**Background**
Integrators who equip machining and parts-washing lines need to move washed, still dripping workpieces between stations without people pushing them. They want a low mobile robot that drives under a wheeled rack cart, lifts it and carries it to the next station. We supply robot and cart as a set, and the integrators build it into their lines. It is a middle-priced product, at 150 sets a year.

**Goals**
- Lift and carry 300 kg, cart included.
- Hold twelve trays of parts, each 190 x 380 x 70 mm and 10 kg. Catch their drips and let them be drained.
- Travel at 1.2 m/s and work an 8-hour shift on one charge.
- Pick up a cart that stands up to 10 mm out of place, and carry its wheels at least 15 mm clear of the floor.
- Set the cart down so that people can still push and park it by hand.
- Let a stranded robot be pushed away with its cart on, even with a flat battery.
- Allow the battery to be changed without lifting the robot.

**Constraints**
- Robot and cart together, with all handles and buttons: at most 1.0 m long, 1.25 m wide and 1.4 m high.
- Robot, cart and goods together at most 500 kg, for the customers' goods lifts.
- Indoor factory floors, sometimes wet, with a hump or hollow of 10 mm under any one wheel.
- People walk in the same aisles: ISO 3691-4 applies.
- The maker is a sheet-metal and machine shop. A moulding tool pays only for a piece used many times in each set or one that can't be made otherwise. Two fitters assemble each set, so heavy units should be built on the bench.

The designer's answer:

**What the floor and the load ask**

I start with mass. I budget 230 kg for robot and empty cart. Counted piece by piece it comes nearer 253 kg, 154 for the robot and 99 for the cart, an estimate until both are weighed. With 300 kg on the lift, 454 kg stands on the floor.

Speeding up at 0.5 m/s² takes 454 x 0.5 = 227 N, and rolling at a coefficient of 0.02 takes 89 N. That is 158 N per wheel with two driven wheels. Stopping at 1.2 m/s² takes (545 - 89) / 2 = 228 N per wheel.

**Keeping the drive wheels on the ground**

Two coaxial drive wheels in the middle let the robot turn on the spot. Casters at the four corners carry the rest. Six wheels on a rigid chassis would leave a drive wheel hanging over a 10 mm hollow. Sprung drive wheels are the usual cure, but to stop the laden robot at a friction of 0.4 each needs 228 / 0.4 = 570 N. Two of them would take 1,140 of the empty robot's 1,510 N and leave the four casters 370 N between them, and less still when a hump presses the springs.

So each drive wheel shares a rocker with a front caster, and both rear casters share a beam that rocks from side to side. The body stands on three pivots, and wheel loads follow from levers alone. With the laden centre of gravity 30 mm behind the axle and the casters trailing, a drive wheel carries 4,454 x 286/421 x 159/264 / 2 = 911 N. Starting then asks a friction of just under 0.2, with the load that shifts to the rear, and stopping from forward travel 0.25 at most. Stopping from reverse shifts load off the drive wheels and asks about 0.33, with the centre of gravity estimated at 0.65 m up. The pivots lie only 58 mm high, so the braking force itself hardly tips the rockers.

Rockers swing 3° each way and the beam 2°, onto polyurethane buffers. All three are 20 mm 6061 plate, laser-cut and bored in one set-up. The beam's waist is 20 x 30 mm: 714 N x 164 mm / 3,000 mm³ = 39 MPa in straight travel, and about 68 MPa in a stop from reverse, against a yield of about 240. All three use the same turned sleeve, bronze bushes and 20 mm pin. With the pin drawn, the whole unit drops out below.

**Drive**

A 160 mm wheel at 143 rpm gives 1.2 m/s. A 400 W, 48 V servo motor with a 20:1 planetary gearbox gives 1.27 x 20 x 0.9 = 23 N m, and starting needs 158 x 0.08 = 12.6 N m. The gearbox should not carry the wheel, so a 25 mm axle runs in two 6205 bearings in a turned housing, and the keyed gearbox shaft only slides into it. Each motor has a spring-applied brake.

**Lifting from a crowded middle**

A scissor lift is cheap, but with its arms at 10° it needs 2,943 / tan 10° = 16.7 kN of push, and it fills the space that I want for electronics. Four 20 x 5 ball screws, 320 mm apart across the robot and 370 mm along it, leave the middle free. One toothed belt joins them, so they can't drift apart as four separate motors could. Load and moving plate need about 3.2 kN; the drive is rated at 6.5 kN, and a current limit keeps its peaks to what the belt bears. Four 25 mm shafts in linear bushes take side loads. Ball screws run backwards, so the lift motor has a brake too.

The stroke is 60 mm. At the bottom, the locating cones pass 9 mm under the standing cart. Travel height holds the cart's wheels 29 mm up: at 22 mm, one of them would have only 10 mm left while a drive wheel stands in a 10 mm hollow. The top holds them 32 mm up, for creeping over sills. A cone with a 2 mm tip enters a 34 mm socket from 16 mm off.

**Seeing past the cart's legs**

Two 270° safety scanners hang at opposite corners in a 40 mm slot round the body, with their plane 129 mm up. The covers' weight crosses this slot through a welded core of 4 mm strip, set in from their outline, and the lift's load through four square-tube posts inside it. Full 40 mm cart legs would cast wide shadows, so each leg frame stops above the plane and stands on two 25 mm round bars. These meet a low channel that carries the casters. The channel's top passes 5 mm under the plane at travel height.

**Trays and drips**

Three bays of four levels hold twelve wire carriers. Each has 217 x 435 mm clear inside and 90 mm up to the next. Their wires hang in 2 mm vees that hold them in a hard stop but let a hand draw them out. The rack's frame is standard 40 mm aluminium profile, sawn and screwed. Its foot is bedded in sealant on the cart's deck, so each bay is a basin with its own outlet to one stainless pipe and a ball valve.

**What this shop can make 150 times**

The chassis is laser-cut and bent S235 round an 8 mm plate, tapped after welding so that distortion doesn't shift the cover threads. Covers are 2 mm DC01 with 4 mm holes for M3 screws, which lets the seams be evened out. The cart is welded square and rectangular tube. Camera bezel, antenna windows and contact block are printed in PA12. Only two pieces earn a mould: the lamp lens, at 14 a robot, and the tyre, which must be bonded to its rim. Motors, screws, bearings, casters, battery and most electronics are bought; three circuit boards are our own.

**Power, leads and stopping**

A 48 V, 36 Ah battery lies low at the rear. Power electronics stand on a closed plate in front of it, and control units on the lift's base. Leads from the rocking motors rise in free loops to a lacing bar, and those of the cart sensors hang in slack loops for the stroke. The long fixed leads lie in screwed rings and saddles. On the power board the contactors have a larger plug, XT90, than the battery's XT60, because a fitter could swap two alike.

A scanner trip ramps the drives down and then removes torque. A stop button also opens two contactors in series. A key switch opens the wheel brakes from a small reserve battery. It leaves the lift's brake on, because a laden lift would run down.

**Putting it together**

The chassis is welded first. Beam and rockers are built on the bench and pinned in from below. Battery tray, power plate, frames and scanners follow, then the complete lift base, then the top plate. Push tubes and guide shafts float in that plate and are tightened last, so each finds its own axis. The battery slides in from behind, and the covers close the body. For a battery change only the lower rear cover comes off, and nothing is wired to it.

**Check against the brief**

- 300 kg lifted: met by calculation, 3.2 kN needed of 6.5 kN with ball screws. With self-locking ones it is open until motor and belt are worked out.
- Twelve trays of this size: met. At 10 kg each they and the cart make 219 kg. That the carriers' 5 mm wires bear 10 kg over humps isn't shown; their bending must be worked out.
- Drips: caught in each bay. Deck and pipe lie level, so a film of water stays; draining is to be tested.
- 1.2 m/s: met.
- 8 hours: missed. 1,728 Wh / 210 W = 8.2 h, but only with a new battery run flat. An aged one will miss it without charging at the dock in breaks. The battery must grow to 50 Ah, about 8 kg more: at 80% of that, 50 x 0.8 x 48 / 210 = 9.1 h. To be tested. Packed like the present one it would be 112 x 50 / 36 = 156 mm high, and 118 mm is free under the lift: denser cells must be found, or body and cart made 45 mm taller, 1.27 m in all.
- Cart 10 mm out of place: the cones reach 16 mm. Whether they slide a laden, braked cart is to be tested.
- Wheels 15 mm clear: met, with 29 mm on a level floor. While a drive wheel stands in a 10 mm hollow, the body leans, and about 18 mm is left under one cart wheel, or 17 mm in reverse, when the casters trail the other way. The channels pass only 5 mm under the scan plane, to be tested.
- Cart used by hand: met, four swivel casters with brakes, and 2,943 x 0.02 = 59 N keeps the full cart rolling.
- Pushing a stranded robot: the brakes open without the main battery. The push through two 20:1 gearboxes is to be tested.
- Battery change without lifting the robot: met. At 19.5 + 8 = 27.5 kg, the larger battery takes two people.
- Length 888 mm over the stop-button guards, width about 1.11 m with drain lever and swivelled casters, height 1.22 m at full lift: all met.
- 500 kg in all: 454 kg by estimate, or 462 kg with the larger battery. Robot and cart are still to be weighed.
- 10 mm hump or hollow under one wheel: met, about 2.5° of the rocker's 3°. A 10 mm groove under both drive wheels at once just reaches the buffers.
- Wet floors: grip in a full stop is to be tested, above all from reverse. If the tyres give less than 0.33 there, the robot must back up more slowly and brake more gently.
- ISO 3691-4: to be assessed and tested.
- Middle price: not costed; parts and hours must be priced for 150 sets a year.

I accept none of three weak spots. If the belt breaks, the motor's brake no longer holds the screws and the cart sinks; the sensors then stop the robot. Holding the cart up is missed there. Self-locking trapezoidal screws must replace the ball screws, so that each holds its corner; motor and belt must be worked out for their friction. At full lift the cart's channels come within 2 mm of the scan plane, and creeping alone doesn't cure that: if the scanners see them, the channels must sit lower or that height be given up. And the gap round the lift housing is open to splashes, so keeping the electrics dry is missed. A gutter below it must lead water clear of them. Its run and its outlet must be worked out: at the bottom of the stroke, a lead crosses only 10 mm under the housing.

The self-locking screws, the gutter and the larger battery are not in the model that follows yet. All three must be made before release, and the scanners tried with the cart at travel height and at full lift.

design.py (build123d, millimetres) builds the pieces and their assembly, and ends with product, the parts list, where each made piece names the folder of its shop programs. Its other words: bodies: what moves as one, the first standing still; joins: how the copies of a body hold; joints: a tree, each at 0 in the pose drawn; stops: copies that meet at the end of a range; couples: gears, screws, belts and cables; rolls: how it runs on the floor; cables: drawn only; order: each copy with the way it comes from, and how far; show: about six seconds of the product at work; along: threaded on before the wire is fixed; carries: the load of its use; yearly: how many are made in a year; spec: the ratings, loads, sizes and flows of such a product; drives: what moves each axis; tools: tool points with their payload. Part 1 of 5:

FILE: design.py
"""Origin on the floor between the drive wheels; the front is -y, the robot's left is +x."""
import math

from build123d import *


PITCH = {3: 0.5, 4: 0.7, 5: 0.8, 6: 1, 8: 1.25, 10: 1.5}  # ISO metric coarse
CLEAR = {3: 3.4, 4: 4.5, 5: 5.5, 6: 6.6, 8: 9, 10: 11}
SUNK_HEAD = 2.24  # ISO 10642 head, in diameters
TAPPING_PILOT = 2.3  # for 2.9 mm tapping screws
LEAD_IN = 0.4  # chamfer at the mouth of a seat
COVER_HOLE = 4  # for M3; the threads behind are tapped in one jig after welding

# Body and covers
HALF_W, HALF_L, CORNER_R, SKIN = 320, 400, 40, 2
BASE_Z, SLOT_Z, BODY_Z, SEAM_Z, DECK_Z = 35, 100, 140, 273, 450
SEAM_Y, SEAM = 327, 0.5  # SEAM: from the middle of a seam to each cover
CAP_Y, SIDE_Y = SEAM_Y + SEAM, SEAM_Y - SEAM
PANEL_X, PANEL_Z = 232, 191
RELIEF_H, RELIEF_IN, SKIRT_NOTCH, SKIRT_NOTCH_Y = 3, 11, (6, 2), 314  # in the lower edges of the panels and of the skirt
RECESS_X, RECESS_Z, RECESS_DEPTH, RECESS_FLARE = 86, 241, 14, 7
CAMERA, CAMERA_Z, CAMERA_SET, CAMERA_HOLES, CAMERA_PLUG_X = (90, 25, 25), 258, 1.5, 45, 36
WINDOW_X, WINDOW_Y = 56, 334
STOP_X, STOP_Z, BUTTON_HOLE = 228, 404, 22.5  # IEC 60947-5-1 panel hole
GUARD_D, GUARD_FLATS, GUARD_H, GUARD_WALL = 78, 68, 44, 4
LAMP, LENS, LENS_HOLES, DRAFT = (60, 30), (76, 38, 9), 65, 1
BASE_LAMP_X, BASE_LAMP_Y, BASE_LAMP_Z = 192, 288, 73
END_LAMP_Z, SIDE_LAMP_Y, SIDE_LAMP_Z = 365, 249, 390
SOUNDER_X, SOUNDER_Z, SOUNDER_STUDS, SOUND_PITCH, SOUND_HOLE = 47, 72, 56, (15, 10), 4
BAR_W, BAR_H, SHORT_BAR, BAR_PITCH, SHORT_BAR_Z = 11, 8, 100, 128, 391
LONG_BAR, LONG_BAR_Z = 494, 247
SHORT_BAR_SCREWS, LONG_BAR_SCREWS = (-35, 35), (-225, -75, 75, 225)
SKIRT_SCREW_X, SKIRT_SCREW_Y, SKIRT_SCREW_Z = 242, 120, 43
LID_SCREW_X, LID_SCREW_Y = 283, 239  # in the top of the skirt
END_SCREW_X, END_SCREW_Z = 200, (182, 207)
POST_Y, POST_W = 328, 60  # cover posts behind the upright seams
POST_TONGUE, TAB_TONGUE, TONGUE_PLAY = 30, 16, 0.2  # they stand in notches of the body floor
LOW_SCREW_Z, CAP_SCREW_Z, HIGH_SCREW_Z, SEAM_SCREW_Z = 212, 290, 314, 267
NEAR, FAR = 10, 24  # cover screws from the middle of a post
DECK_SCREW_X, FLANGE_SCREW_X, FLANGE_SCREW_Y = 269, 302, (231, 250)
FAN_X, FAN_Z, FAN, FAN_HOLES, FILTER_T = 130, 340, (80, 25), 71.5, 6  # both blow in through filters; the air leaves round the lift housing and the motors
SWITCH_X, SWITCH_Z = 62, 412  # brake release and reset
ISOLATOR_AT, ISOLATOR, ISOLATOR_HOLES = (-STOP_X, 398), (60, 60, 62), 48
INLET_AT, INLET_D, INLET_L = (STOP_X, 315), 32, 48  # charge socket
CHARGE_Z, CHARGE_WINDOW, CHARGE_STUDS, CONTACT, CONTACT_X, BLOCK_T = 66, (130, 30), 148, (50, 22, 4), 32, 8
CONTACT_SLEEVE_D, CONTACT_COLLAR = 8, 1.5  # of the brass sleeve behind each dock contact
SCANNER_EAR_R, SCANNER_EARS, SCANNER_RISE, SCANNER_STUD = 34, (180, 90, 315), 5, 20  # three studs with nuts level the scan plane, 11 under the body and 5 over the carried cart's channels

# Chassis
CORE_X, CORE_Y, CORE_CUT, CORE_T, CORE_JOINT_Y = 272, 357, 45, 4, 280
PLATE, PLATE_R, PLATE_T = (604, 764), 22, 8
PLATE_Z = SLOT_Z - SKIN
PLATE_UNDER = PLATE_Z - PLATE_T
FLOOR_T, BRACKET_T, LUG_T = 4, 3, 6
CASTER_X, CASTER_Y, CASTER_PLATE, CASTER_HOLES, CASTER_WHEEL, CASTER_TRAIL = 200, 290, (80, 80, 4), 60, (65, 36), 26
FRAME_X, FRAME_Y, FRAME_TUBE, FRAME_BAR, FOOT_L, FOOT_HOLES, RAIL_L, RAIL_HOLES = 248, 195, 25, (30, 10), 80, 56, 430, (-135, 0, 135)
BATTERY, BATTERY_Y, BATTERY_EARS, HEAVY_EAR_T = (350, 270, 112), 195, (160, 290), 4  # it slides out behind the rear cover
BATTERY_Z = BODY_Z + FLOOR_T + 2
TRAY, TRAY_SCREWS_AT = (240, 310), (135, 135)
TRAY_WINDOW, TRAY_WINDOW_Y = (200, 100), 130  # in the chassis plate, ahead of the caster beam's pivot
BATTERY_GUIDE, BATTERY_GUIDE_Y, GUIDE_FOOT, GUIDE_FLARE = (260, 72), 215, (50, 32), (26, 8)  # a rail 1 beside each flank of the battery
POWER_PLATE, POWER_Y, POWER_SCREWS = (304, 276, 6), -207, (142, 128)
REAR_GROMMET, FRONT_GROMMET, GROMMET_D, GROMMET_BORE = (-205, 190), (107, -105), 34, 28  # cable ways to the skirt
POWER_Z = PLATE_Z + POWER_PLATE[2]
LACING_Y, LEAD_Z, TIE_RISE, LACING_HOLES, TIE_HOLE = -57, 240, 7, 320, 5  # where the wheel motors' leads are held
RING, SADDLE, RING_T, RING_W = (32, 46), (16, 22), 2, 10  # the room in the harness's large and small holders
POST_RING_Z, GUARD_RING_X = 200, 228
SPINE_X, SPINE_RING_Y, SPINE_END_Y, FLANK_RING, CROSS_RING = 78, (25, 130, 225), -55, (222, -165), (140, -108)  # rings on the lift base
EDGE_SADDLE_X, EDGE_SADDLE_Y, NOSE_SADDLE, END_SADDLE = 258, (70, 190), (113, -215), (170, 284)  # saddles on it
SKIRT_RUN_X, SKIRT_RUN_Y, SKIRT_END_SADDLE, SOUNDER_RUN_Y = 290, (70, 200), (140, 368), (-215, -300)  # under the chassis, for lamps and sounders
DOCK_RUN_X, DOCK_RUN_Y, DOCK_TURN_X = -76, (320, 260), -160  # and for the dock's leads, which cross over the caster beam's waist

# Drive units
# Each arm is a rocker with a drive wheel behind its pivot and a front caster ahead; the body stands on three points: both pivots and that of the caster beam.
# Each of the six wheels so keeps its share of the weight on an uneven floor, and the drive wheels' grip grows with the payload.
# The controller speeds up at 0.5 m/s2 and stops at 1.2; the brakes give 1.5 laden, and the laden body stays on its rear casters up to 2.2.
WHEEL_D, WHEEL_W, TRACK, TREAD = 160, 50, 480, 7
AXLE_Z = WHEEL_D / 2
ARM_X, ARM_T, ARM_HUB_R, PIVOT_R = 200, 20, 52, 30
PIVOT_Y, PIVOT_Z, PIN_D, BUSH_D, BUSH_L, BUSH_FLANGE, SWING = -105, 58, 20, 23, 16, 1.5, 3  # the swing follows a hump or hollow of 10
SLEEVE_D, SLEEVE_IN, SLEEVE_OUT, SLEEVE_FLANGE, SLEEVE_PCD = 32, 16, 50, 8, 46  # lengths from the arm's inner face
BUFFER_D, BUFFER_H, DROOP_Y, BUMP_Y = 20, 10, -165, 112
DROOP_Z, BUMP_Z = (round(PLATE_UNDER - BUFFER_H - (abs(y - PIVOT_Y) + BUFFER_D / 2) * math.sin(math.radians(SWING)), 1) for y in (DROOP_Y, BUMP_Y))
BELLY_Z, TAIL_H, TAIL_Y, NECK_Y, NOSE_H, NOSE_Y = 32, 20, 128, -190, 26, -324
CASTER_PAD_T, CASTER_PAD_HOLES = 10, 44
NOSE_Z, HEEL_Y = PLATE_UNDER + CASTER_PAD_T, CASTER_PLATE[1] / 2 - CASTER_Y
BLOCK_W, BLOCK_THICK, BLOCK_R, BLOCK_HOLES, DOWEL_U, DOWEL = 72, 20, 20, 40, -21, (6, 16)  # the dowel lies between the screws, ahead of the pin
BLOCK_XS = [ARM_X - ARM_T / 2 + end + s * (BUSH_FLANGE + 0.2 + BLOCK_THICK / 2) for s, end in ((-1, -SLEEVE_IN), (1, SLEEVE_OUT))]
WELL, WHEEL_GUARD_W, WHEEL_GUARD_Z = (93, WHEEL_D + 16), 54, 178
GEAR_PILOT, GEAR_PCD, GEAR_SHAFT, GEAR_L, KEY_W, KEY_TOP = 50, 70, 14, 72, 5, 9  # 60 mm servo flange, DIN 6885 key
KEYWAY, GEAR_SHOULDER, GEAR_TIP = KEY_TOP + 0.3, 3, 39
HUB_SPIGOT = GEAR_PILOT + 2  # the gearbox's pilot is free in this bore: its shaft centres it in the axle, then its screws are tightened
AXLE_NECK, AXLE_NUT_H = 22, 9
FRAME_SIZE, DRIVE_STATOR, LIFT_STATOR, BRAKE_L, ENCODER_L, GEAR_RATIO = 60, 72, 52, 24, 16, 20
HUB_PCD, HUB_FLANGE, HUB_LIP, HUB_BEARING = 82, 8, 2, (25, 52, 15)  # bearing 6205
HUB_CLIP_Z = HUB_LIP + 2 * HUB_BEARING[2]
WHEEL_SEAT, WHEEL_WEB, WHEEL_PILOT, WHEEL_PCD = 46, 5, 40, 55  # from the arm's outer face
RIM_Z = TRACK / 2 - WHEEL_W / 2 - ARM_X - ARM_T / 2

# Caster beam: it carries both rear casters and rocks from side to side, on the same pivot, pads and buffers as the arms
BEAM_SWING, BEAM_BUFFER_X = 2, 105
WAIST_X, WAIST_Z, BEAM_SEAT_X, BEAM_NECK_X, BEAM_SHOULDER_X, BEAM_BELLY_X = 86, 62, 94, 122, 142, 130
BEAM_SEAT_Z = round(PLATE_UNDER - BUFFER_H - (BEAM_BUFFER_X + BUFFER_D / 2) * math.sin(math.radians(BEAM_SWING)), 1)
BEAM_HEEL_X, BEAM_NOSE_X = CASTER_X - CASTER_PLATE[1] / 2, CASTER_X - CASTER_Y - NOSE_Y
BEAM_BLOCK_YS = [CASTER_Y + ARM_X - x for x in BLOCK_XS]
NECK_WAY, BEAM_WAY_X, TRAY_NOTCH_H, GUIDE_NOTCH_H = ARM_T + 10, 120, 20, 48  # its room in the chassis plate, the battery tray and the battery guides

# Lift
HOUSING_X, HOUSING_Y, HOUSING_H, HOUSING_T, HOUSING_GAP = 282, 295, 105, 1.5, 3
LIFT_TOP, LIFT_TOP_Z, LIFT_T = (570, 604), 535, 12
LIFT_UNDER = LIFT_TOP_Z - LIFT_T
LIFT_DOWN, LIFT_CARRY, LIFT_UP, OVERRUN = 40, 17, 20, 2  # the cones pass 9 under the standing cart; its wheels are carried 29 high, and 32 at a creep over sills
LIFT_BASE, LIFT_BASE_Z = (540, 590), 312
SCREW_X, SCREW_Y, SCREW_D, LEAD, SCREW_TOP = 160, 185, 20, 5, 470
NUT_Z, NUT_D, NUT_FLANGE, NUT_PCD, PUSH_D, TUBE_SPIGOT = 402, 36, 58, 47, 62, 3  # ball nut SFU2005
BLOCK_SPIGOT, BLOCK_PCD, THRUST_BEARING, THRUST_Z, SPINDLE_NUT_H = 42, 68, (15, 35, 11), 2, 7  # bearing 7202
GUIDE_X, GUIDE_Y, GUIDE_D, GUIDE_BUSH, GUIDE_PCD, GUIDE_SEAT = 230, 255, 25, (40, 59, 8), 51, 2  # linear bush LMF25
COLLAR_Z, COLLAR_H = LIFT_BASE_Z + GUIDE_BUSH[2] + LIFT_DOWN + OVERRUN, 30
GUIDE_END_Z = LIFT_BASE_Z + GUIDE_BUSH[2] - GUIDE_BUSH[1] - LIFT_UP - OVERRUN
GUIDE_L = LIFT_UNDER + GUIDE_SEAT - GUIDE_END_Z
PULLEY_TEETH, PULLEY_R, PULLEY_Z, BELT_Z, BELT_W, BELT_T = 24, 18.5, 271, 282, 15, 1.7  # HTD 5M
MOTOR_Y, IDLER_X, IDLER_Y, IDLER_R = 200, 52, 171, 15  # for a belt of 1595; the idlers' slots take up 13 more or less
BELT_GUARD, BELT_GUARD_LIP, BELT_GUARD_SCREWS, GUARD_END_SCREW_X = (373, 456, 36), 20, (197, 185), 110
CABLE_WAY, CABLE_WAYS = (80, 20), {90: [(x, y) for x in (-220, 220) for y in (-50, 50)], 0: [(-145, -268)]}  # all outside the belt's loop
PAD, PAD_R, PAD_X, PAD_Y, CONE_SHANK = (40, 80, 3), 5, 260, 252, 12
TUBE_COUNTERBORE, SHAFT_COUNTERBORE = (12, 6.5), (16, 5)
CART_SENSOR_Y, HOIST_AT = -95, (220, 110)  # four M10 threads take eyebolts, to hoist the robot
HOUSING_SCREW_IN, HOUSING_SCREW_X, HOUSING_SCREW_Y = 13, (-180, 0, 180), (-200, 0, 200)
# The lower sensor sees a collar from -34 down to the hard stop, the upper one from +11 up to it; each can be set 3 higher
LIMIT_X, LIMIT_Z, LIMIT_SET = 180, (COLLAR_Z - LIFT_DOWN + 6, COLLAR_Z + COLLAR_H + LIFT_CARRY - 6), 3

# Electrics: size, ear pitch, places
DRIVE, DRIVE_EARS, DRIVE_AT = (36, 120, 90), 132, [(-10, -150), (-60, -150), (-110, -150)]
CONTACTOR_EARS, CONTACTOR_AT = 56, [(50, -105), (50, -165)]
FUSE, FUSE_EARS, FUSE_AT = (26, 70, 26), 82, (292, 180)
CHARGE_FUSE_AT, CHARGE_CONTACTOR_AT = (-292, 180), (-294, 85)
RESERVE, RESERVE_EARS, RESERVE_AT = (36, 96, 56), 108, (-293, -60)
RESISTOR, RESISTOR_EARS, RESISTOR_AT = (16, 50, 16), 62, (122, -165)
CONVERTER, CONVERTER_EARS, CONVERTER_AT = (46, 84, 34), 96, [(-108, -285), (-52, -285)]
POWER_BOARD, POWER_BOARD_AT = (140, 96), (60, -272)
COMPUTER, COMPUTER_EARS, COMPUTER_AT = (180, 130, 58), (192, 90), (0, -205)
ROUTER, ROUTER_EARS, ROUTER_AT = (60, 90, 26), 102, (0, 75)
IMU, IMU_EARS = (30, 30, 16), 42
SAFETY, SAFETY_AT, DIN_L, DIN_HOLES = (90, 135, 70), (150, 0), 170, 152
IO_BOARD, IO_BOARD_AT = (100, 160), (-150, 0)
POWER_PLUGS = {**{name: (x, 22) for name, x in zip(("drive 3", "drive 2", "drive 1", "converter 1", "converter 2", "battery"), range(-54, 30, 16))}, "contactors": (-14, -28)}
IO_PLUGS = {**{name: (42, y) for name, y in zip(("brake 1", "brake 2", "brake 3", "charge", "fan 1", "fan 2", "sounder 1", "sounder 2", "lamps 1", "lamps 2"), range(-63, 64, 14))},
            **{name: (-42, y) for name, y in zip(("supply", "safety", "computer", "drives", "reserve", "release"), range(-55, 56, 22))}}
LAMP_PLUGS = {"in": (-22, 0), "out": (22, 0)}
BOARD_T, BOARD_R, BOARD_SCREW_HOLE, BOARD_EDGE, SPACER_H, EAR_T, PLUG_H = 1.6, 3, 3.2, 5, 10, 3, 8

# Cart
CART_W, CART_D, CART_Y, CART_TOP, CART_LIFTED = 1000, 650, 30, 620, 12
TUBE, BEAM_H, TUBE_WALL, RAIL_WALL, LEG_L, CART_DECK_T, MID_RAIL_Z = 40, 80, 2, 3, 450, 2, 360
FRAME_TOP = CART_TOP - CART_DECK_T
LEG_X, LEG_Y, LEG_Z = (CART_W - TUBE) / 2, (CART_D - TUBE) / 2, FRAME_TOP - LEG_L
CHANNEL, CHANNEL_T, CHANNEL_Z, ROUND_POST_D, ROUND_POST_Y = (80, 20), 5, 107, 25, (-166, 268)
CART_CASTER_Y, CART_CASTER_PLATE, CART_CASTER_HOLES, CART_WHEEL, CART_TRAIL = 288, (58, 72, 3), (42, 57), (76, 32), 22
CART_AXLE_Z = CART_LIFTED + CART_WHEEL[0] / 2
SOCKET_D, RACK_SCREW_Y, KEY_PORT = 34, 150, 16
VALVE_X, VALVE_Y, VALVE_TOP, VALVE_L = -522, -152, 452, 64
DRAIN_Z, DRAIN_D, DRAIN_WALL, DRAIN_R, DRAIN_THREAD, STAY_Z = 590, 16, 2, 32, 12, 544
NECK_D, NECK_WALL, NECK_FOOT, NECK_X = 12, 1, 4, 115  # one inlet in each bay
GRATE, GRATE_SLOT, GRATE_SLOTS = (270, 470, 14), (26, 420), 6

# Rack
PROFILE, SLOT, SLOT_LIP, CORE_BORE, CAP_T = 40, 8.2, 4.3, 6.8, 3  # slot 8 system
BAY, RACK_H, LEVELS, LEVEL_PITCH, FIRST_LEVEL = 320, 580, 4, 100, 130
UPRIGHT_L, CROSS_L = RACK_H - 2 * PROFILE, CART_D - 2 * PROFILE
FRAME_XS = [BAY * (k - 1.5) for k in range(4)]
KEY_HOLE, END_THREAD = 6.5, 20  # for the end screws
RUNNER, RUNNER_BORE, RUNNER_GROOVE = 20, 7, (4, 1.5)
NOTCH_DEPTH, NOTCH_FLANK = 2, 30  # a vee under each hanger wire holds it in a hard stop, and lets a hand draw it out
WIRE, CARRIER_W, CARRIER_L, CRADLE_X, CRADLE_H, FLOOR_WIRES = 5, 260, 450, 111, 88, (-150, 0, 150)
WIRE_R = 7.5


# ---------------------------------------------------------------- features
def level(z):
    return Plane.XY.offset(z)


FRONT, SIDE = Plane.XZ.offset(HALF_L), Plane.YZ.offset(HALF_W)


def quad(x, y):
    return [(x, y), (-x, y), (-x, -y), (x, -y)]


def circle_of(count, pcd, start=0, at=(0, 0)):
    turns = [math.radians(start + 360 * k / count) for k in range(count)]
    return [(at[0] + pcd / 2 * math.cos(a), at[1] + pcd / 2 * math.sin(a)) for a in turns]


def pair(pitch, at=(0, 0), along="x"):
    return [(at[0] + s * pitch / 2, at[1]) if along == "x" else (at[0], at[1] + s * pitch / 2) for s in (-1, 1)]


def board_holes(size, at=(0, 0)):
    return [(at[0] + x, at[1] + y) for x, y in quad(size[0] / 2 - BOARD_EDGE, size[1] / 2 - BOARD_EDGE)]


def pad(plane, size, height, points=((0, 0),), r=0, mode=Mode.ADD, taper=0):
    """Rectangles, with corners of radius r, extruded from the plane."""
    with BuildSketch(plane) as sketch:
        with Locations(*points):
            RectangleRounded(size[0], size[1], r) if r else Rectangle(size[0], size[1])
    extrude(sketch.sketch, amount=height, dir=plane.z_dir, mode=mode, taper=taper)


def pocket(plane, size, depth, points=((0, 0),), r=0):
    pad(plane, size, -depth, points, r, Mode.SUBTRACT)


def boss(plane, d, height, points=((0, 0),), mode=Mode.ADD, taper=0):
    with BuildSketch(plane) as sketch:
        with Locations(*points):
            Circle(d / 2)
    extrude(sketch.sketch, amount=height, dir=plane.z_dir, mode=mode, taper=taper)


def hole(plane, d, depth, points=((0, 0),)):
    boss(plane, d, -depth, points, Mode.SUBTRACT)


def cone_cut(plane, d, depth, points):
    with Locations(*[plane.location * Pos(x, y, -depth) for x, y in points]):
        Cone(0, d / 2, depth, align=(Align.CENTER, Align.CENTER, Align.MIN), mode=Mode.SUBTRACT)


def seat(plane, d, depth, points=((0, 0),)):
    hole(plane, d, depth, points)
    with Locations(*[plane.location * Pos(x, y, -LEAD_IN / 2) for x, y in points]):
        Cone(d / 2, d / 2 + LEAD_IN, LEAD_IN, mode=Mode.SUBTRACT)


def blind_hole(plane, d, depth, points=((0, 0),)):
    hole(plane, d, depth, points)
    cone_cut(plane.offset(-depth), d, 0.3 * d, points)


def blind_thread(plane, d, depth, points=((0, 0),)):
    hole(plane, d, depth, points)
    blind_hole(plane, round(d - PITCH[d], 1), depth + 3 * PITCH[d], points)


def sunk_hole(plane, d, depth, points=((0, 0),)):
    hole(plane, CLEAR[d], depth, points)
    cone_cut(plane, SUNK_HEAD * d, SUNK_HEAD * d / 2, points)


def slot_cut(plane, length, width, depth, points, turn=0):
    with BuildSketch(plane) as sketch:
        with Locations(*points):
            SlotOverall(length, width, rotation=turn)
    extrude(sketch.sketch, amount=-depth, dir=plane.z_dir, mode=Mode.SUBTRACT)


def prism(plane, points, height, mode=Mode.ADD):
    with BuildSketch(plane) as sketch:
        Polygon(*points, align=None)
    extrude(sketch.sketch, amount=height, dir=plane.z_dir, mode=mode)


def hexagon(plane, flats, height, mode=Mode.ADD):
    with BuildSketch(plane) as sketch:
        RegularPolygon(flats / 2, 6, major_radius=False)
    extrude(sketch.sketch, amount=height, dir=plane.z_dir, mode=mode)


def turned(profile, rounds=(), r=0):
    """Revolves the closed profile of (diameter, z) about z; the corners numbered in rounds get the radius r."""
    with BuildSketch(Plane.XZ) as sketch:
        Polygon(*[(d / 2, z) for d, z in profile], align=None)
        if rounds:
            fillet([sketch.vertices().sort_by_distance((profile[k][0] / 2, profile[k][1], 0))[0] for k in rounds], r)
    revolve(sketch.sketch, Axis.Z)


def sleeve(bore, d, z0, z1):
    turned([(bore, z0), (d, z0), (d, z1), (bore, z1)])


def fold(plane, line, t, r, width):
    """A strip of thickness t, bent along its middle line with inside radius r, and extruded by width."""
    points = [Vector(*p) for p in line]
    ways = [(b - a).normalized() for a, b in zip(points, points[1:])]
    lefts = [Vector(-w.Y, w.X) for w in ways]
    mitres = [lefts[0], *((a + b) / (1 + a.dot(b)) for a, b in zip(lefts, lefts[1:])), lefts[-1]]
    left, right = ([p + m * side * t / 2 for p, m in zip(points, mitres)] for side in (1, -1))
    with BuildSketch(plane) as sketch:
        Polygon(*[(p.X, p.Y) for p in right + left[::-1]], align=None)
        for k in range(1, len(points) - 1):
            inside, outside = (left[k], right[k]) if ways[k - 1].cross(ways[k]).Z > 0 else (right[k], left[k])
            fillet(sketch.vertices().sort_by_distance(inside)[0], r)
            fillet(sketch.vertices().sort_by_distance(outside)[0], r + t)
    extrude(sketch.sketch, amount=width, dir=plane.z_dir)


def across(length):
    """The plane of a section in x and z that is extruded over this length, centred on y = 0."""
    return Plane.XZ.offset(-length / 2)


def box_tube(w, h, wall, length):
    pad(Plane.XY, (w, h), length, r=wall)
    pocket(level(length), (w - 2 * wall, h - 2 * wall), length)


def core_outline(grow):
    x, y, cut = CORE_X + grow, CORE_Y + grow, CORE_CUT + grow * (2 - math.sqrt(2))
    return [(x, y - cut), (x - cut, y), (cut - x, y), (-x, y - cut), (-x, cut - y), (cut - x, -y), (x - cut, -y), (x, cut - y)]


def band(z0, z1):
    """The wall of an end cover, from one upright seam round both corners to the other."""
    x, y = HALF_W - SKIN / 2, HALF_L - SKIN / 2
    fold(level(z0), [(-x, -CAP_Y), (-x, -y), (x, -y), (x, -CAP_Y)], SKIN, CORNER_R - SKIN, z1 - z0)


def band_lid(z):
    pad(level(z), (2 * (HALF_W - SKIN), 2 * (HALF_L - SKIN)), -SKIN, r=CORNER_R - SKIN)
    pocket(level(z), (2 * HALF_W, 2 * HALF_L), SKIN, [(0, HALF_L - CAP_Y)])


def side_angle(z0, z1, reach):
    """A side cover with its top flange, which reaches in to x = reach."""
    x, z = HALF_W - SKIN / 2, z1 - SKIN / 2
    fold(across(2 * SIDE_Y), [(x, z0), (x, z), (reach, z)], SKIN, SKIN, 2 * SIDE_Y)


# ---------------------------------------------------------------- hole patterns that two pieces share
CASTERS = quad(CASTER_X, CASTER_Y)
CASTER_BOLTS = [(x + u, y + v) for x, y in CASTERS for u, v in quad(CASTER_HOLES / 2, CASTER_HOLES / 2)]
FRONT_PADS, REAR_PADS = ([(s * CASTER_X, y) for s in (1, -1)] for y in (-CASTER_Y, CASTER_Y))
ARM_BLOCKS, BEAM_BLOCKS = [(s * x, PIVOT_Y) for s in (1, -1) for x in BLOCK_XS], [(0, y) for y in BEAM_BLOCK_YS]
ARM_DOWELS, BEAM_DOWELS = [(x, y + DOWEL_U) for x, y in ARM_BLOCKS], [(x - DOWEL_U, y) for x, y in BEAM_BLOCKS]
PIVOT_BLOCKS, DOWELS = ARM_BLOCKS + BEAM_BLOCKS, ARM_DOWELS + BEAM_DOWELS
PIVOT_SCREWS = [*(p for at in ARM_DOWELS for p in pair(BLOCK_HOLES, at, "y")), *(p for at in BEAM_DOWELS for p in pair(BLOCK_HOLES, at))]
PAD_SCREWS = [*(p for at in FRONT_PADS for p in pair(CASTER_PAD_HOLES, at, "y")), *(p for at in REAR_PADS for p in pair(CASTER_PAD_HOLES, at))]
DROOP_BUFFERS, BUMP_BUFFERS = ([(s * ARM_X, y) for s in (1, -1)] for y in (DROOP_Y, BUMP_Y))
BEAM_BUFFERS = pair(2 * BEAM_BUFFER_X, (0, CASTER_Y))
LID_SCREWS = quad(LID_SCREW_X, LID_SCREW_Y)
# Holders of the harness, by the turn of the leads' run from y
BASE_RINGS = {0: [*(p for y in SPINE_RING_Y for p in pair(2 * SPINE_X, (0, y))), (-SPINE_X, SPINE_END_Y), *pair(2 * FLANK_RING[0], (0, FLANK_RING[1]))], 90: pair(2 * CROSS_RING[0], (0, CROSS_RING[1]))}
BASE_SADDLES = {0: [*(p for y in EDGE_SADDLE_Y for p in ((-EDGE_SADDLE_X, -y), (EDGE_SADDLE_X, -y), (EDGE_SADDLE_X, y))), *pair(2 * NOSE_SADDLE[0], (0, NOSE_SADDLE[1]))], 90: quad(*END_SADDLE)}
SKIRT_SADDLES = {0: [*quad(SKIRT_RUN_X, SKIRT_RUN_Y[0]), (SKIRT_RUN_X, SKIRT_RUN_Y[1]), *pair(2 * SKIRT_RUN_X, (0, -SKIRT_RUN_Y[1])), *((DOCK_RUN_X, y) for y in DOCK_RUN_Y)],
                 90: [*quad(*SKIRT_END_SADDLE), (DOCK_TURN_X, REAR_GROMMET[1])]}
SOUNDER_RINGS = [(FRONT_GROMMET[0], y) for y in SOUNDER_RUN_Y]
FRAME_FEET = [(s * FRAME_X, y) for s in (1, -1) for y in (-FRAME_Y, FRAME_Y)]
FOOT_SCREWS = [p for at in FRAME_FEET for p in pair(FOOT_HOLES, at, "y")]
RAIL_SCREWS = [(s * FRAME_X, y) for s in (1, -1) for y in RAIL_HOLES]
TRAY_SCREWS = [(x, BATTERY_Y + y) for x, y in quad(*TRAY_SCREWS_AT)]
BATTERY_TOES, BATTERY_HEELS = (pair(BATTERY_EARS[0], (0, s * BATTERY_EARS[1] / 2)) for s in (-1, 1))
LACING_SCREWS, FUSE_SCREWS = pair(LACING_HOLES, (0, LACING_Y)), pair(FUSE_EARS, FUSE_AT, "y") + pair(FUSE_EARS, CHARGE_FUSE_AT, "y")
FLOOR_UNIT_SCREWS = pair(CONTACTOR_EARS, CHARGE_CONTACTOR_AT, "y") + pair(RESERVE_EARS, RESERVE_AT, "y")
MOTOR_TAIL = ARM_X - ARM_T / 2 - GEAR_L - DRIVE_STATOR
ENCODER_X = MOTOR_TAIL - BRAKE_L - ENCODER_L / 2
LEAD_XS = {"Motor": MOTOR_TAIL + 14, "Brake": MOTOR_TAIL - BRAKE_L / 2, "Encoder": ENCODER_X + 7, "Monitor": ENCODER_X - 7}
POWER_PLATE_SCREWS = [(x, POWER_Y + y) for x, y in quad(*POWER_SCREWS)]
CHASSIS_M6 = TRAY_SCREWS + LACING_SCREWS + POWER_PLATE_SCREWS + DROOP_BUFFERS + BUMP_BUFFERS + BEAM_BUFFERS
POWER_UNIT_SCREWS = [*(p for at in DRIVE_AT for p in pair(DRIVE_EARS, at, "y")), *(p for at in CONTACTOR_AT for p in pair(CONTACTOR_EARS, at)),
                     *pair(RESISTOR_EARS, RESISTOR_AT, "y"), *(p for at in CONVERTER_AT for p in pair(CONVERTER_EARS, at, "y"))]
CONTROL_UNIT_SCREWS = [*((COMPUTER_AT[0] + x, COMPUTER_AT[1] + y) for x, y in quad(COMPUTER_EARS[0] / 2, COMPUTER_EARS[1] / 2)),
                       *pair(ROUTER_EARS, ROUTER_AT), *pair(IMU_EARS)]
LIMIT_SCREWS = pair(16, (LIMIT_X - 19, -GUIDE_Y), "y")
SCANNER_HOLES = [circle_of(1, 2 * SCANNER_EAR_R, a)[0] for a in SCANNER_EARS]
SCANNER_STUDS = [(s * (CORE_X + u), s * (v - CORE_Y)) for s in (1, -1) for u, v in SCANNER_HOLES]
SCREWS, GUIDES = quad(SCREW_X, SCREW_Y), quad(GUIDE_X, GUIDE_Y)
BLOCK_SCREWS = [p for at in SCREWS for p in circle_of(4, BLOCK_PCD, 45, at)]
NUT_SCREWS = [p for at in SCREWS for p in circle_of(4, NUT_PCD, 45, at)]
BUSH_SCREWS = [p for at in GUIDES for p in circle_of(4, GUIDE_PCD, 45, at)]
IDLERS, CONES = pair(2 * IDLER_X, (0, IDLER_Y)), pair(2 * SCREW_X)
CART_SENSORS = pair(2 * SCREW_X, (0, CART_SENSOR_Y))
GUARD_END_SCREWS = quad(GUARD_END_SCREW_X, (BELT_GUARD[1] + BELT_GUARD_LIP) / 2)
HOUSING_END_SCREWS = [(x, HOUSING_Y - HOUSING_SCREW_IN) for x in HOUSING_SCREW_X]
HOUSING_SIDE_SCREWS = [(HOUSING_X - HOUSING_SCREW_IN, y) for y in HOUSING_SCREW_Y]
HOUSING_SCREWS = [(s * x, s * y) for s in (1, -1) for x, y in HOUSING_END_SCREWS + HOUSING_SIDE_SCREWS]
SKIRT_END_SCREWS, SKIRT_SIDE_SCREWS = pair(2 * SKIRT_SCREW_X, (0, SKIRT_SCREW_Z)), pair(2 * SKIRT_SCREW_Y, (0, SKIRT_SCREW_Z))
BASE_END_LAMPS, BASE_SIDE_LAMPS = pair(2 * BASE_LAMP_X, (0, BASE_LAMP_Z)), pair(2 * BASE_LAMP_Y, (0, BASE_LAMP_Z))
SIDE_LAMPS = pair(2 * SIDE_LAMP_Y, (0, SIDE_LAMP_Z))
SOUNDERS = pair(2 * SOUNDER_X, (0, SOUNDER_Z))
SOUNDER_STUD_HOLES = [p for at in SOUNDERS for p in pair(SOUNDER_STUDS, at)]
CHARGE_STUD_HOLES = pair(CHARGE_STUDS, (0, CHARGE_Z))
FANS = pair(2 * FAN_X, (0, FAN_Z))
FAN_SCREWS = [(x + u, z + v) for x, z in FANS for u, v in quad(FAN_HOLES / 2, FAN_HOLES / 2)]
SWITCHES = pair(2 * SWITCH_X, (0, SWITCH_Z))
ISOLATOR_SCREWS = [(ISOLATOR_AT[0] + u, ISOLATOR_AT[1] + v) for u, v in quad(ISOLATOR_HOLES / 2, ISOLATOR_HOLES / 2)]
PANEL_SCREWS, END_SCREWS = (pair(2 * END_SCREW_X, (0, z)) for z in END_SCREW_Z)
UPPER_SIDE_SCREWS = pair(2 * (POST_Y - NEAR), (0, HIGH_SCREW_Z))
LOWER_SIDE_SCREWS = pair(2 * (POST_Y - NEAR), (0, LOW_SCREW_Z)) + pair(2 * (POST_Y - FAR), (0, SEAM_SCREW_Z))
FLANGE_SCREWS = [(FLANGE_SCREW_X, s * y) for s in (-1, 1) for y in (*FLANGE_SCREW_Y, POST_Y - FAR)]
DECK_SCREWS = pair(2 * DECK_SCREW_X, (0, NEAR - POST_Y))
SHORT_BARS = [(k * BAR_PITCH, SHORT_BAR_Z) for k in (-1, 0, 1)]
SHORT_BAR_HOLES = [(y + u, z) for y, z in SHORT_BARS for u in SHORT_BAR_SCREWS]
LONG_BAR_HOLES = [(y, LONG_BAR_Z) for y in LONG_BAR_SCREWS]
NECKS = [(k * BAY + NECK_X, VALVE_Y) for k in (-1, 0, 1)]
CART_CASTER_BOLTS = [(u, s * CART_CASTER_Y + v) for s in (-1, 1) for u, v in quad(CART_CASTER_HOLES[0] / 2, CART_CASTER_HOLES[1] / 2)]


# ---------------------------------------------------------------- chassis
def make_chassis_plate():
    with BuildPart() as part:
        pad(Plane.XY, PLATE, -PLATE_T, r=PLATE_R)
        pocket(Plane.XY, WELL, PLATE_T, pair(2 * (CORE_X - CORE_T) - WELL[0]), r=4)
        pocket(Plane.XY, (2 * ARM_X, 90), PLATE_T)
        pocket(Plane.XY, (CASTER_PLATE[0] + 8, CASTER_PLATE[1] + 10), PLATE_T, CASTERS, r=10)  # the casters' pads rise through it
        pocket(Plane.XY, (NECK_WAY, 66), PLATE_T, pair(2 * ARM_X, (0, NECK_Y - 30)), r=4)  # and so do the arms' necks
        pocket(Plane.XY, (CASTER_X - BEAM_WAY_X, NECK_WAY), PLATE_T, pair(CASTER_X + BEAM_WAY_X, (0, CASTER_Y)), r=4)  # and the caster beam's
        pocket(Plane.XY, TRAY_WINDOW, PLATE_T, [(0, TRAY_WINDOW_Y)], r=10)
        pocket(Plane.XY, (POWER_PLATE[0] - 44, POWER_PLATE[1] - 16), PLATE_T, [(0, POWER_Y)], r=10)
        hole(Plane.XY, GROMMET_D, PLATE_T, [REAR_GROMMET])
        hole(Plane.XY, CLEAR[8], PLATE_T, FOOT_SCREWS + PIVOT_SCREWS)
        hole(Plane.XY, DOWEL[0], PLATE_T, DOWELS)
        hole(Plane.XY, 6, PLATE_T, CHASSIS_M6)
        hole(Plane.XY, 4, PLATE_T, SKIRT_SADDLES[0] + SKIRT_SADDLES[90])
        hole(Plane.XY, 3, PLATE_T, LID_SCREWS)
    return part.part


def make_wheel_guard():
    x, z = WELL[1] / 2 + 2 + BRACKET_T / 2, WHEEL_GUARD_Z - BRACKET_T / 2
    with BuildPart() as part:
        fold(across(WHEEL_GUARD_W), [(-x, PLATE_Z), (-x, z), (x, z), (x, PLATE_Z)], BRACKET_T, BRACKET_T, WHEEL_GUARD_W)
        hole(level(WHEEL_GUARD_Z), 4, BRACKET_T, [(0, TRACK / 2 - GUARD_RING_X)])
    return part.part


def make_battery_guide():
    """The face that guides is y = 0, and both ends flare away from it."""
    half, middle = BATTERY_GUIDE[0] / 2, -CORE_T / 2
    end, knee = middle - GUIDE_FLARE[1], half - GUIDE_FLARE[0]
    with BuildPart() as part:
        fold(Plane.XY, [(-half, end), (-knee, middle), (knee, middle), (half, end)], CORE_T, 5, BATTERY_GUIDE[1])
        pocket(Plane.XZ.offset(20), (2 * half, 2 * GUIDE_FOOT[1]), 20, pair(2 * half + GUIDE_FOOT[0]), r=4)
        pocket(Plane.XZ.offset(20), (NECK_WAY, 2 * GUIDE_NOTCH_H), 20, pair(2 * (CASTER_Y - BATTERY_GUIDE_Y)), r=8)  # over the caster beam; at both ends, so that it fits either side
    return part.part


def make_core_end():
    middle = core_outline(-CORE_T / 2)
    with BuildPart() as part:
        fold(Plane.XY, [(middle[4][0], -CORE_JOINT_Y), *middle[4:], (middle[7][0], -CORE_JOINT_Y)], CORE_T, 5, BODY_Z - PLATE_Z)
    return part.part


def make_core_side():
    with BuildPart() as part:
        pad(Plane.XY, (2 * CORE_JOINT_Y, BODY_Z - PLATE_Z), CORE_T)
    return part.part


def make_body_floor():
    inset = SKIN + SEAM
    with BuildPart() as part:
        pad(Plane.XY, (2 * (HALF_W - inset), 2 * (HALF_L - inset)), FLOOR_T, r=CORNER_R - inset)
        prism(Plane.XY, core_outline(-CORE_T), FLOOR_T, Mode.SUBTRACT)
        for s in (1, -1):
            hole(level(FLOOR_T), 42, FLOOR_T, [(s * CORE_X, -s * CORE_Y)])
        hole(level(FLOOR_T), 4, FLOOR_T, SCANNER_STUDS + FUSE_SCREWS + FLOOR_UNIT_SCREWS)
        hole(level(FLOOR_T), 9, FLOOR_T, LID_SCREWS)  # lets the driver through
        pocket(level(FLOOR_T), (2 * BRACKET_T + TONGUE_PLAY, POST_TONGUE + TONGUE_PLAY), FLOOR_T, quad(HALF_W - SKIN, POST_Y))
        pocket(level(FLOOR_T), (TAB_TONGUE + TONGUE_PLAY, 2 * LUG_T + TONGUE_PLAY), FLOOR_T, quad(END_SCREW_X, HALF_L - SKIN))
    return part.part


def make_cover_post():
    x, top = HALF_W - SKIN - BRACKET_T / 2, DECK_Z - SKIN
    with BuildPart() as part:
        fold(across(POST_W), [(x, BODY_Z + FLOOR_T), (x, top - BRACKET_T / 2), (DECK_SCREW_X - 9, top - BRACKET_T / 2)], BRACKET_T, BRACKET_T, POST_W)
        pad(level(BODY_Z + FLOOR_T), (BRACKET_T, POST_TONGUE), 0.5 - FLOOR_T, [(x, 0)])
        hole(SIDE, 3, 6, [*(p for z in (LOW_SCREW_Z, CAP_SCREW_Z, HIGH_SCREW_Z) for p in pair(2 * NEAR, (0, z))), *pair(2 * FAR, (0, SEAM_SCREW_Z))])
        hole(level(top), 3, BRACKET_T, pair(2 * NEAR, (DECK_SCREW_X, 0), "y") + pair(2 * FAR, (FLANGE_SCREW_X, 0), "y"))
    return part.part


def make_deck_rail():
    with BuildPart() as part:
        pad(Plane.XY, (20, 2 * POST_Y - POST_W), -BRACKET_T)
        hole(Plane.XY, 3, BRACKET_T, [(0, s * y) for s in (-1, 1) for y in FLANGE_SCREW_Y])
    return part.part


def make_cover_tab():
    foot = BODY_Z + FLOOR_T
    height = END_SCREW_Z[1] + 9 - foot
    with BuildPart() as part:
        pad(Plane.XY, (30, height), -LUG_T, [(0, height / 2)])
        pad(Plane.XY, (TAB_TONGUE, 2 * FLOOR_T - 1), -LUG_T)
        hole(Plane.XY, 3, LUG_T, [(0, z - foot) for z in END_SCREW_Z])
    return part.part


def make_skirt_bracket():
    x, z = -LUG_T / 2, PLATE_UNDER - LUG_T / 2
    with BuildPart() as part:
        fold(across(16), [(x, BASE_Z + 1), (x, z), (-38, z)], LUG_T, LUG_T, 16)
        hole(Plane.YZ, 3, LUG_T, [(0, SKIRT_SCREW_Z)])
    return part.part


FRAME_POST_L = LIFT_BASE_Z - LIFT_T - PLATE_Z - 2 * FRAME_BAR[1]


def make_frame_post():
    with BuildPart() as part:
        box_tube(FRAME_TUBE, FRAME_TUBE, TUBE_WALL, FRAME_POST_L)
        hole(Plane.YZ.offset(FRAME_TUBE / 2), 4, TUBE_WALL, [(0, POST_RING_Z - PLATE_Z - FRAME_BAR[1])])  # vents the tube in welding, then takes a cable ring
    return part.part

def make_frame_foot():
    with BuildPart() as part:
        pad(Plane.XY, (FRAME_BAR[0], FOOT_L), FRAME_BAR[1])
        hole(level(FRAME_BAR[1]), 8, FRAME_BAR[1], pair(FOOT_HOLES, along="y"))
    return part.part


def make_frame_rail():
    with BuildPart() as part:
        pad(Plane.XY, (FRAME_BAR[0], RAIL_L), -FRAME_BAR[1])
        hole(Plane.XY, 8, FRAME_BAR[1], [(0, y) for y in RAIL_HOLES])
    return part.part


def hat(width, edge, foot, top, t, r, length):
    """A hat section: its crown is width across, and its brims reach out to edge."""
    x, inward = (width - t) / 2, math.copysign(t / 2, top - foot)
    low, high = foot + inward, top - inward
    fold(across(length), [(-edge, low), (-x, low), (-x, high), (x, high), (x, low), (edge, low)], t, r, length)


def make_battery_tray():
    with BuildPart() as part:
        hat(TRAY[0], TRAY_SCREWS_AT[0] + 12, PLATE_Z, BATTERY_Z, LUG_T, 1.5 * LUG_T, TRAY[1])
        pocket(level(PLATE_Z + TRAY_NOTCH_H), (2 * TRAY[0], NECK_WAY), TRAY_NOTCH_H, [(0, CASTER_Y - BATTERY_Y)])  # the caster beam's necks rise through both brims
        hole(level(PLATE_Z + LUG_T), CLEAR[6], LUG_T, quad(*TRAY_SCREWS_AT))
        hole(level(BATTERY_Z), 5, LUG_T, BATTERY_TOES)
        hole(level(BATTERY_Z), 6, LUG_T, BATTERY_HEELS)
    return part.part


def make_lacing_bar():
    top = LEAD_Z - TIE_RISE
    with BuildPart() as part:
        hat(LACING_HOLES - 24, LACING_HOLES / 2 + 10, PLATE_Z, top, SKIN, SKIN, 20)
        hole(level(PLATE_Z + SKIN), CLEAR[6], SKIN, pair(LACING_HOLES))
        hole(level(top), TIE_HOLE, SKIN, [p for x in LEAD_XS.values() for p in pair(2 * x)])
    return part.part


def make_power_plate():
    """It shuts the electrics off from the floor, and spreads their heat."""
    top, t = level(POWER_PLATE[2]), POWER_PLATE[2]
    own = lambda points: [(x, y - POWER_Y) for x, y in points]
    with BuildPart() as part:
        pad(Plane.XY, POWER_PLATE, t, r=6)
        hole(top, GROMMET_D, t, own([FRONT_GROMMET]))
        hole(top, CLEAR[6], t, own(POWER_PLATE_SCREWS))
        hole(top, 4, t, own(POWER_UNIT_SCREWS + SOUNDER_RINGS))
        hole(top, 3, t, own(board_holes(POWER_BOARD, POWER_BOARD_AT)))
    return part.part


# ---------------------------------------------------------------- drive unit
ARM_PIVOT = (PIVOT_Y, PIVOT_Z - AXLE_Z)
ARM_OUTLINE = [(y, z - AXLE_Z) for y, z in (
    (0, BELLY_Z), (TAIL_Y, BUMP_Z - TAIL_H), (TAIL_Y, BUMP_Z), (0, BUMP_Z), (0, DROOP_Z), (NECK_Y, DROOP_Z), (NECK_Y - 32, NOSE_Z + NOSE_H),
    (NOSE_Y, NOSE_Z + NOSE_H), (NOSE_Y, NOSE_Z), (HEEL_Y, NOSE_Z), (HEEL_Y, PLATE_UNDER + 2), (NECK_Y - 12, BELLY_Z))]


def make_arm():
    """x runs rearward and y up from the axle."""
    face = level(ARM_T / 2)
    with BuildPart() as part:
        with BuildSketch() as outline:
            Polygon(*ARM_OUTLINE, align=None)
            Circle(ARM_HUB_R)
            with Locations(ARM_PIVOT):
                Circle(PIVOT_R)
            fillet([outline.vertices().sort_by_distance((*ARM_OUTLINE[k], 0))[0] for k in (5, 6, 11)], 20)
            fillet([outline.vertices().sort_by_distance((*ARM_OUTLINE[k], 0))[0] for k in (1, 2, 7)], 4)
            fillet([v for v in outline.vertices() if min(abs(math.hypot(v.X, v.Y) - ARM_HUB_R), abs(math.dist((v.X, v.Y), ARM_PIVOT) - PIVOT_R)) < 0.01
                    and min(abs(v.Y + AXLE_Z - z) for z in (BELLY_Z, DROOP_Z, BUMP_Z)) < 0.01], 10)
        extrude(amount=ARM_T / 2, both=True)
        hole(face, HUB_SPIGOT, ARM_T)
        hole(face, SLEEVE_D, ARM_T, [ARM_PIVOT])
        chamfer(part.edges().filter_by(GeomType.CIRCLE).filter_by(lambda e: e.is_closed), LEAD_IN)
        hole(face, 5, ARM_T, circle_of(4, GEAR_PCD))
        hole(face, 6, ARM_T, circle_of(4, HUB_PCD, 45) + circle_of(4, SLEEVE_PCD, 45, ARM_PIVOT))
        hole(Plane.ZX.offset(NOSE_Z + NOSE_H - AXLE_Z), CLEAR[8], NOSE_H, pair(CASTER_PAD_HOLES, (0, -CASTER_Y), "y"))
    return part.part


BEAM_HALF = [(x, z - PIVOT_Z) for x, z in (
    (BEAM_BELLY_X, BELLY_Z), (BEAM_HEEL_X, PLATE_UNDER + 2), (BEAM_HEEL_X, NOSE_Z), (BEAM_NOSE_X, NOSE_Z), (BEAM_NOSE_X, NOSE_Z + NOSE_H),
    (BEAM_SHOULDER_X, NOSE_Z + NOSE_H), (BEAM_NECK_X, BEAM_SEAT_Z), (BEAM_SEAT_X, BEAM_SEAT_Z), (WAIST_X, WAIST_Z))]


def make_caster_beam():
    """x runs across the robot and y up from the pivot; each end has a seat for a buffer, and a nose for a caster's pad."""
    face = level(ARM_T / 2)
    with BuildPart() as part:
        with BuildSketch() as outline:
            Polygon(*BEAM_HALF, *[(-x, y) for x, y in BEAM_HALF[::-1]], align=None)
            Circle(PIVOT_R)
            fillet([v for v in outline.vertices() if abs(math.hypot(v.X, v.Y) - PIVOT_R) < 0.01 and min(abs(v.Y + PIVOT_Z - z) for z in (BELLY_Z, WAIST_Z)) < 0.01], 10)
            for corners, r in (((0, 5), 20), ((6, 8), 10), ((4, 7), 4)):
                fillet([outline.vertices().sort_by_distance((s * BEAM_HALF[k][0], BEAM_HALF[k][1], 0))[0] for k in corners for s in (1, -1)], r)
        extrude(amount=ARM_T / 2, both=True)
        hole(face, SLEEVE_D, ARM_T)
        chamfer(part.edges().filter_by(GeomType.CIRCLE).filter_by(lambda e: e.is_closed), LEAD_IN)
        hole(face, 6, ARM_T, circle_of(4, SLEEVE_PCD, 45))
        hole(Plane.ZX.offset(NOSE_Z + NOSE_H - PIVOT_Z), CLEAR[8], NOSE_H, [p for x, _ in REAR_PADS for p in pair(CASTER_PAD_HOLES, (0, x), "y")])
    return part.part


def make_caster_pad():
    """It lies under the nose of an arm or of the caster beam, against its heel."""
    with BuildPart() as part:
        pad(Plane.XY, CASTER_PLATE, CASTER_PAD_T, r=6)
        hole(level(CASTER_PAD_T), 8, CASTER_PAD_T, quad(CASTER_HOLES / 2, CASTER_HOLES / 2) + pair(CASTER_PAD_HOLES, along="y"))
    return part.part


SLEEVE_FIT, BUSH_MOUTH = SLEEVE_D - 0.04, BUSH_D + 2 * LEAD_IN
SLEEVE = [(BUSH_MOUTH, -SLEEVE_IN), (SLEEVE_D - 1, -SLEEVE_IN), (SLEEVE_D, 0.5 - SLEEVE_IN), (SLEEVE_D, -SLEEVE_FLANGE), (2 * PIVOT_R, -SLEEVE_FLANGE), (2 * PIVOT_R, 0), (SLEEVE_FIT, 0),
          (SLEEVE_FIT, SLEEVE_OUT - 0.5), (SLEEVE_D - 1, SLEEVE_OUT), (BUSH_MOUTH, SLEEVE_OUT), (BUSH_D, SLEEVE_OUT - LEAD_IN), (BUSH_D, LEAD_IN - SLEEVE_IN)]


def make_pivot_sleeve():
    """It holds the two bushes far apart, the outer one in line with the wheel."""
    with BuildPart() as part:
        turned(SLEEVE)
        hole(Plane.XY, CLEAR[6], SLEEVE_FLANGE, circle_of(4, SLEEVE_PCD, 45))
    return part.part


PIVOT_LOW = PIVOT_Z - PLATE_UNDER
BLOCK_FOOT = PIVOT_LOW - BLOCK_R


def make_pivot_block():
    """It hangs under the chassis plate; x runs rearward from the pin, and y up from the plate."""
    top = Plane.ZX
    with BuildPart() as part:
        with BuildSketch() as outline:
            Polygon((BLOCK_R, 0), (BLOCK_R - BLOCK_W, 0), (BLOCK_R - BLOCK_W, BLOCK_FOOT), (BLOCK_R, BLOCK_FOOT), align=None)
            fillet(outline.vertices().group_by(Axis.Y)[0], BLOCK_R)
        extrude(amount=BLOCK_THICK / 2, both=True)
        hole(level(BLOCK_THICK / 2), PIN_D, BLOCK_THICK, [(0, PIVOT_LOW)])
        chamfer(part.edges().filter_by(GeomType.CIRCLE).filter_by(lambda e: e.is_closed), LEAD_IN)
        blind_thread(top, 8, 14, pair(BLOCK_HOLES, (0, DOWEL_U), "y"))
        blind_hole(top, DOWEL[0], DOWEL[1] - 4, [(0, DOWEL_U)])
        hole(Plane.XZ.offset(-BLOCK_FOOT), 5, BLOCK_R)
    return part.part


PIN_GRIP = BLOCK_XS[1] - BLOCK_XS[0] + BLOCK_THICK + 0.2
PIN_RUN = PIN_D - 0.04
PIN = [(0, -4), (25, -4), (26, -3.5), (26, 0), (PIN_RUN, 0), (PIN_RUN, PIN_GRIP), (19, PIN_GRIP), (19, PIN_GRIP + 1.3), (PIN_RUN, PIN_GRIP + 1.3),  # groove to DIN 471
       (PIN_RUN, PIN_GRIP + 3.5), (PIN_RUN - 2, PIN_GRIP + 4.5), (0, PIN_GRIP + 4.5)]


def make_pivot_pin():
    with BuildPart() as part:
        turned(PIN)
    return part.part


HUB_END = HUB_CLIP_Z + 4.5
HUB = [(47, -3), (HUB_SPIGOT - 1, -3), (HUB_SPIGOT - 0.04, -2.5), (HUB_SPIGOT - 0.04, 0), (100, 0), (100, HUB_FLANGE), (64, HUB_FLANGE), (64, HUB_END - 0.5), (63, HUB_END),
       (53, HUB_END), (52, HUB_END - 0.5), (52, HUB_CLIP_Z + 2.1), (55, HUB_CLIP_Z + 2.1), (55, HUB_CLIP_Z), (52, HUB_CLIP_Z), (52, HUB_LIP), (47, HUB_LIP)]  # groove to DIN 472; the locknut's socket enters the 47


def make_hub_housing():
    with BuildPart() as part:
        turned(HUB)
        hole(level(HUB_FLANGE), CLEAR[6], HUB_FLANGE, circle_of(4, HUB_PCD, 45))
    return part.part


AXLE_END, AXLE_FLANGE, JOURNAL = GEAR_SHOULDER + 0.5 - ARM_T, 8, HUB_BEARING[0] + 0.01
AXLE = [(GEAR_SHAFT + 1, AXLE_END), (AXLE_NECK - 1, AXLE_END), (AXLE_NECK, AXLE_END + 0.5), (AXLE_NECK, -12), (25, -10.5), (25, 1), (22.6, 1), (22.6, 4), (JOURNAL - 0.6, 4), (JOURNAL, 5), (JOURNAL, HUB_CLIP_Z),  # M25 x 1.5 for the locknut
        (32, HUB_CLIP_Z), (32, WHEEL_SEAT - AXLE_FLANGE), (68, WHEEL_SEAT - AXLE_FLANGE), (68, WHEEL_SEAT), (WHEEL_PILOT - 0.04, WHEEL_SEAT),
        (WHEEL_PILOT - 0.04, WHEEL_SEAT + 3.5), (WHEEL_PILOT - 1, WHEEL_SEAT + 4), (GEAR_SHAFT, WHEEL_SEAT + 4), (GEAR_SHAFT, AXLE_END + 0.5)]


def make_axle():
    """The gearbox's keyed shaft is free to slide in it."""
    with BuildPart() as part:
        turned(AXLE)
        pad(level(AXLE_END), (KEYWAY, KEY_W), WHEEL_SEAT + 4 - AXLE_END, [(KEYWAY / 2, 0)], mode=Mode.SUBTRACT)
        hole(level(WHEEL_SEAT), 6, AXLE_FLANGE, circle_of(6, WHEEL_PCD))
    return part.part


RIM_D, RIM_OUT, WEB_OUT = WHEEL_D - 2 * TREAD, RIM_Z + WHEEL_W, WHEEL_SEAT + WHEEL_WEB
RIM = [(RIM_D - 12, RIM_Z), (RIM_D, RIM_Z), (RIM_D, RIM_OUT), (RIM_D - 12, RIM_OUT), (RIM_D - 12, WEB_OUT), (WHEEL_PILOT, WEB_OUT), (WHEEL_PILOT, WHEEL_SEAT + 0.5),
       (WHEEL_PILOT + 1, WHEEL_SEAT), (RIM_D - 12, WHEEL_SEAT)]


def make_wheel_rim():
    with BuildPart() as part:
        turned(RIM)
        hole(level(WEB_OUT), CLEAR[6], WHEEL_WEB, circle_of(6, WHEEL_PCD))
    return part.part


def make_tyre():
    with BuildPart() as part:
        shoulder = WHEEL_D - WHEEL_W * math.tan(math.radians(DRAFT))
        turned([(RIM_D, RIM_Z), (shoulder, RIM_Z), (WHEEL_D, RIM_Z + WHEEL_W / 2), (shoulder, RIM_OUT), (RIM_D, RIM_OUT)], (1, 3), 5)
    return part.part


# ---------------------------------------------------------------- lift
LIFT_BASE_WINDOWS = [((140, 90), COMPUTER_AT), ((60, 110), IO_BOARD_AT)]
LIFT_BASE_SEATS = [(BLOCK_SPIGOT, SCREWS), (GUIDE_BUSH[0], GUIDES), (GEAR_PILOT, [(0, MOTOR_Y)])]


def make_lift_base():
    with BuildPart() as part:
        pad(Plane.XY, LIFT_BASE, -LIFT_T, r=8)
        for size, at in LIFT_BASE_WINDOWS:
            pocket(Plane.XY, size, LIFT_T, [at], r=10)
        for turn, points in CABLE_WAYS.items():
            slot_cut(Plane.XY, *CABLE_WAY, LIFT_T, points, turn)
        for d, points in LIFT_BASE_SEATS:
            seat(Plane.XY, d, LIFT_T, points)
        slot_cut(Plane.XY, 19, CLEAR[8], LIFT_T, IDLERS, 90)
        hole(Plane.XY, CLEAR[8], LIFT_T, RAIL_SCREWS)
        hole(Plane.XY, 5, LIFT_T, BLOCK_SCREWS + BUSH_SCREWS + circle_of(4, GEAR_PCD, 0, (0, MOTOR_Y)))
        hole(Plane.XY, 4, LIFT_T, CONTROL_UNIT_SCREWS + LIMIT_SCREWS + pair(DIN_HOLES, SAFETY_AT, "y") + quad(*BELT_GUARD_SCREWS) + GUARD_END_SCREWS)
        hole(Plane.XY, 4, LIFT_T, BASE_RINGS[0] + BASE_RINGS[90] + BASE_SADDLES[0] + BASE_SADDLES[90])
        hole(Plane.XY, 3, LIFT_T, board_holes(IO_BOARD, IO_BOARD_AT))
    return part.part


def make_belt_guard():
    """Open at both ends, so that it slides out rearward."""
    with BuildPart() as part:
        hat(BELT_GUARD[0], BELT_GUARD[0] / 2 + BELT_GUARD_LIP, 0, -BELT_GUARD[2], HOUSING_T, HOUSING_T, BELT_GUARD[1])
        hole(Plane.XY, CLEAR[4], HOUSING_T, quad(*BELT_GUARD_SCREWS))
    return part.part


def make_guard_end():
    middle, width = -HOUSING_T / 2, BELT_GUARD[0] - 6
    with BuildPart() as part:
        fold(across(width), [(middle, 4 - BELT_GUARD[2]), (middle, middle), (BELT_GUARD_LIP, middle)], HOUSING_T, HOUSING_T, width)
        hole(Plane.XY, CLEAR[4], HOUSING_T, pair(2 * GUARD_END_SCREW_X, (BELT_GUARD_LIP / 2, 0), "y"))
    return part.part


# Tubes and shafts float in their pockets. Their screws are tightened last, from above, with the lift run down, so that each has found its own axis.
TUBE_SPIGOT_D, TUBE_POCKET, GUIDE_POCKET = 30, 31, GUIDE_D + 1
LIFT_TOP_COUNTERBORES = [(6, TUBE_COUNTERBORE, NUT_SCREWS), (8, SHAFT_COUNTERBORE, GUIDES)]
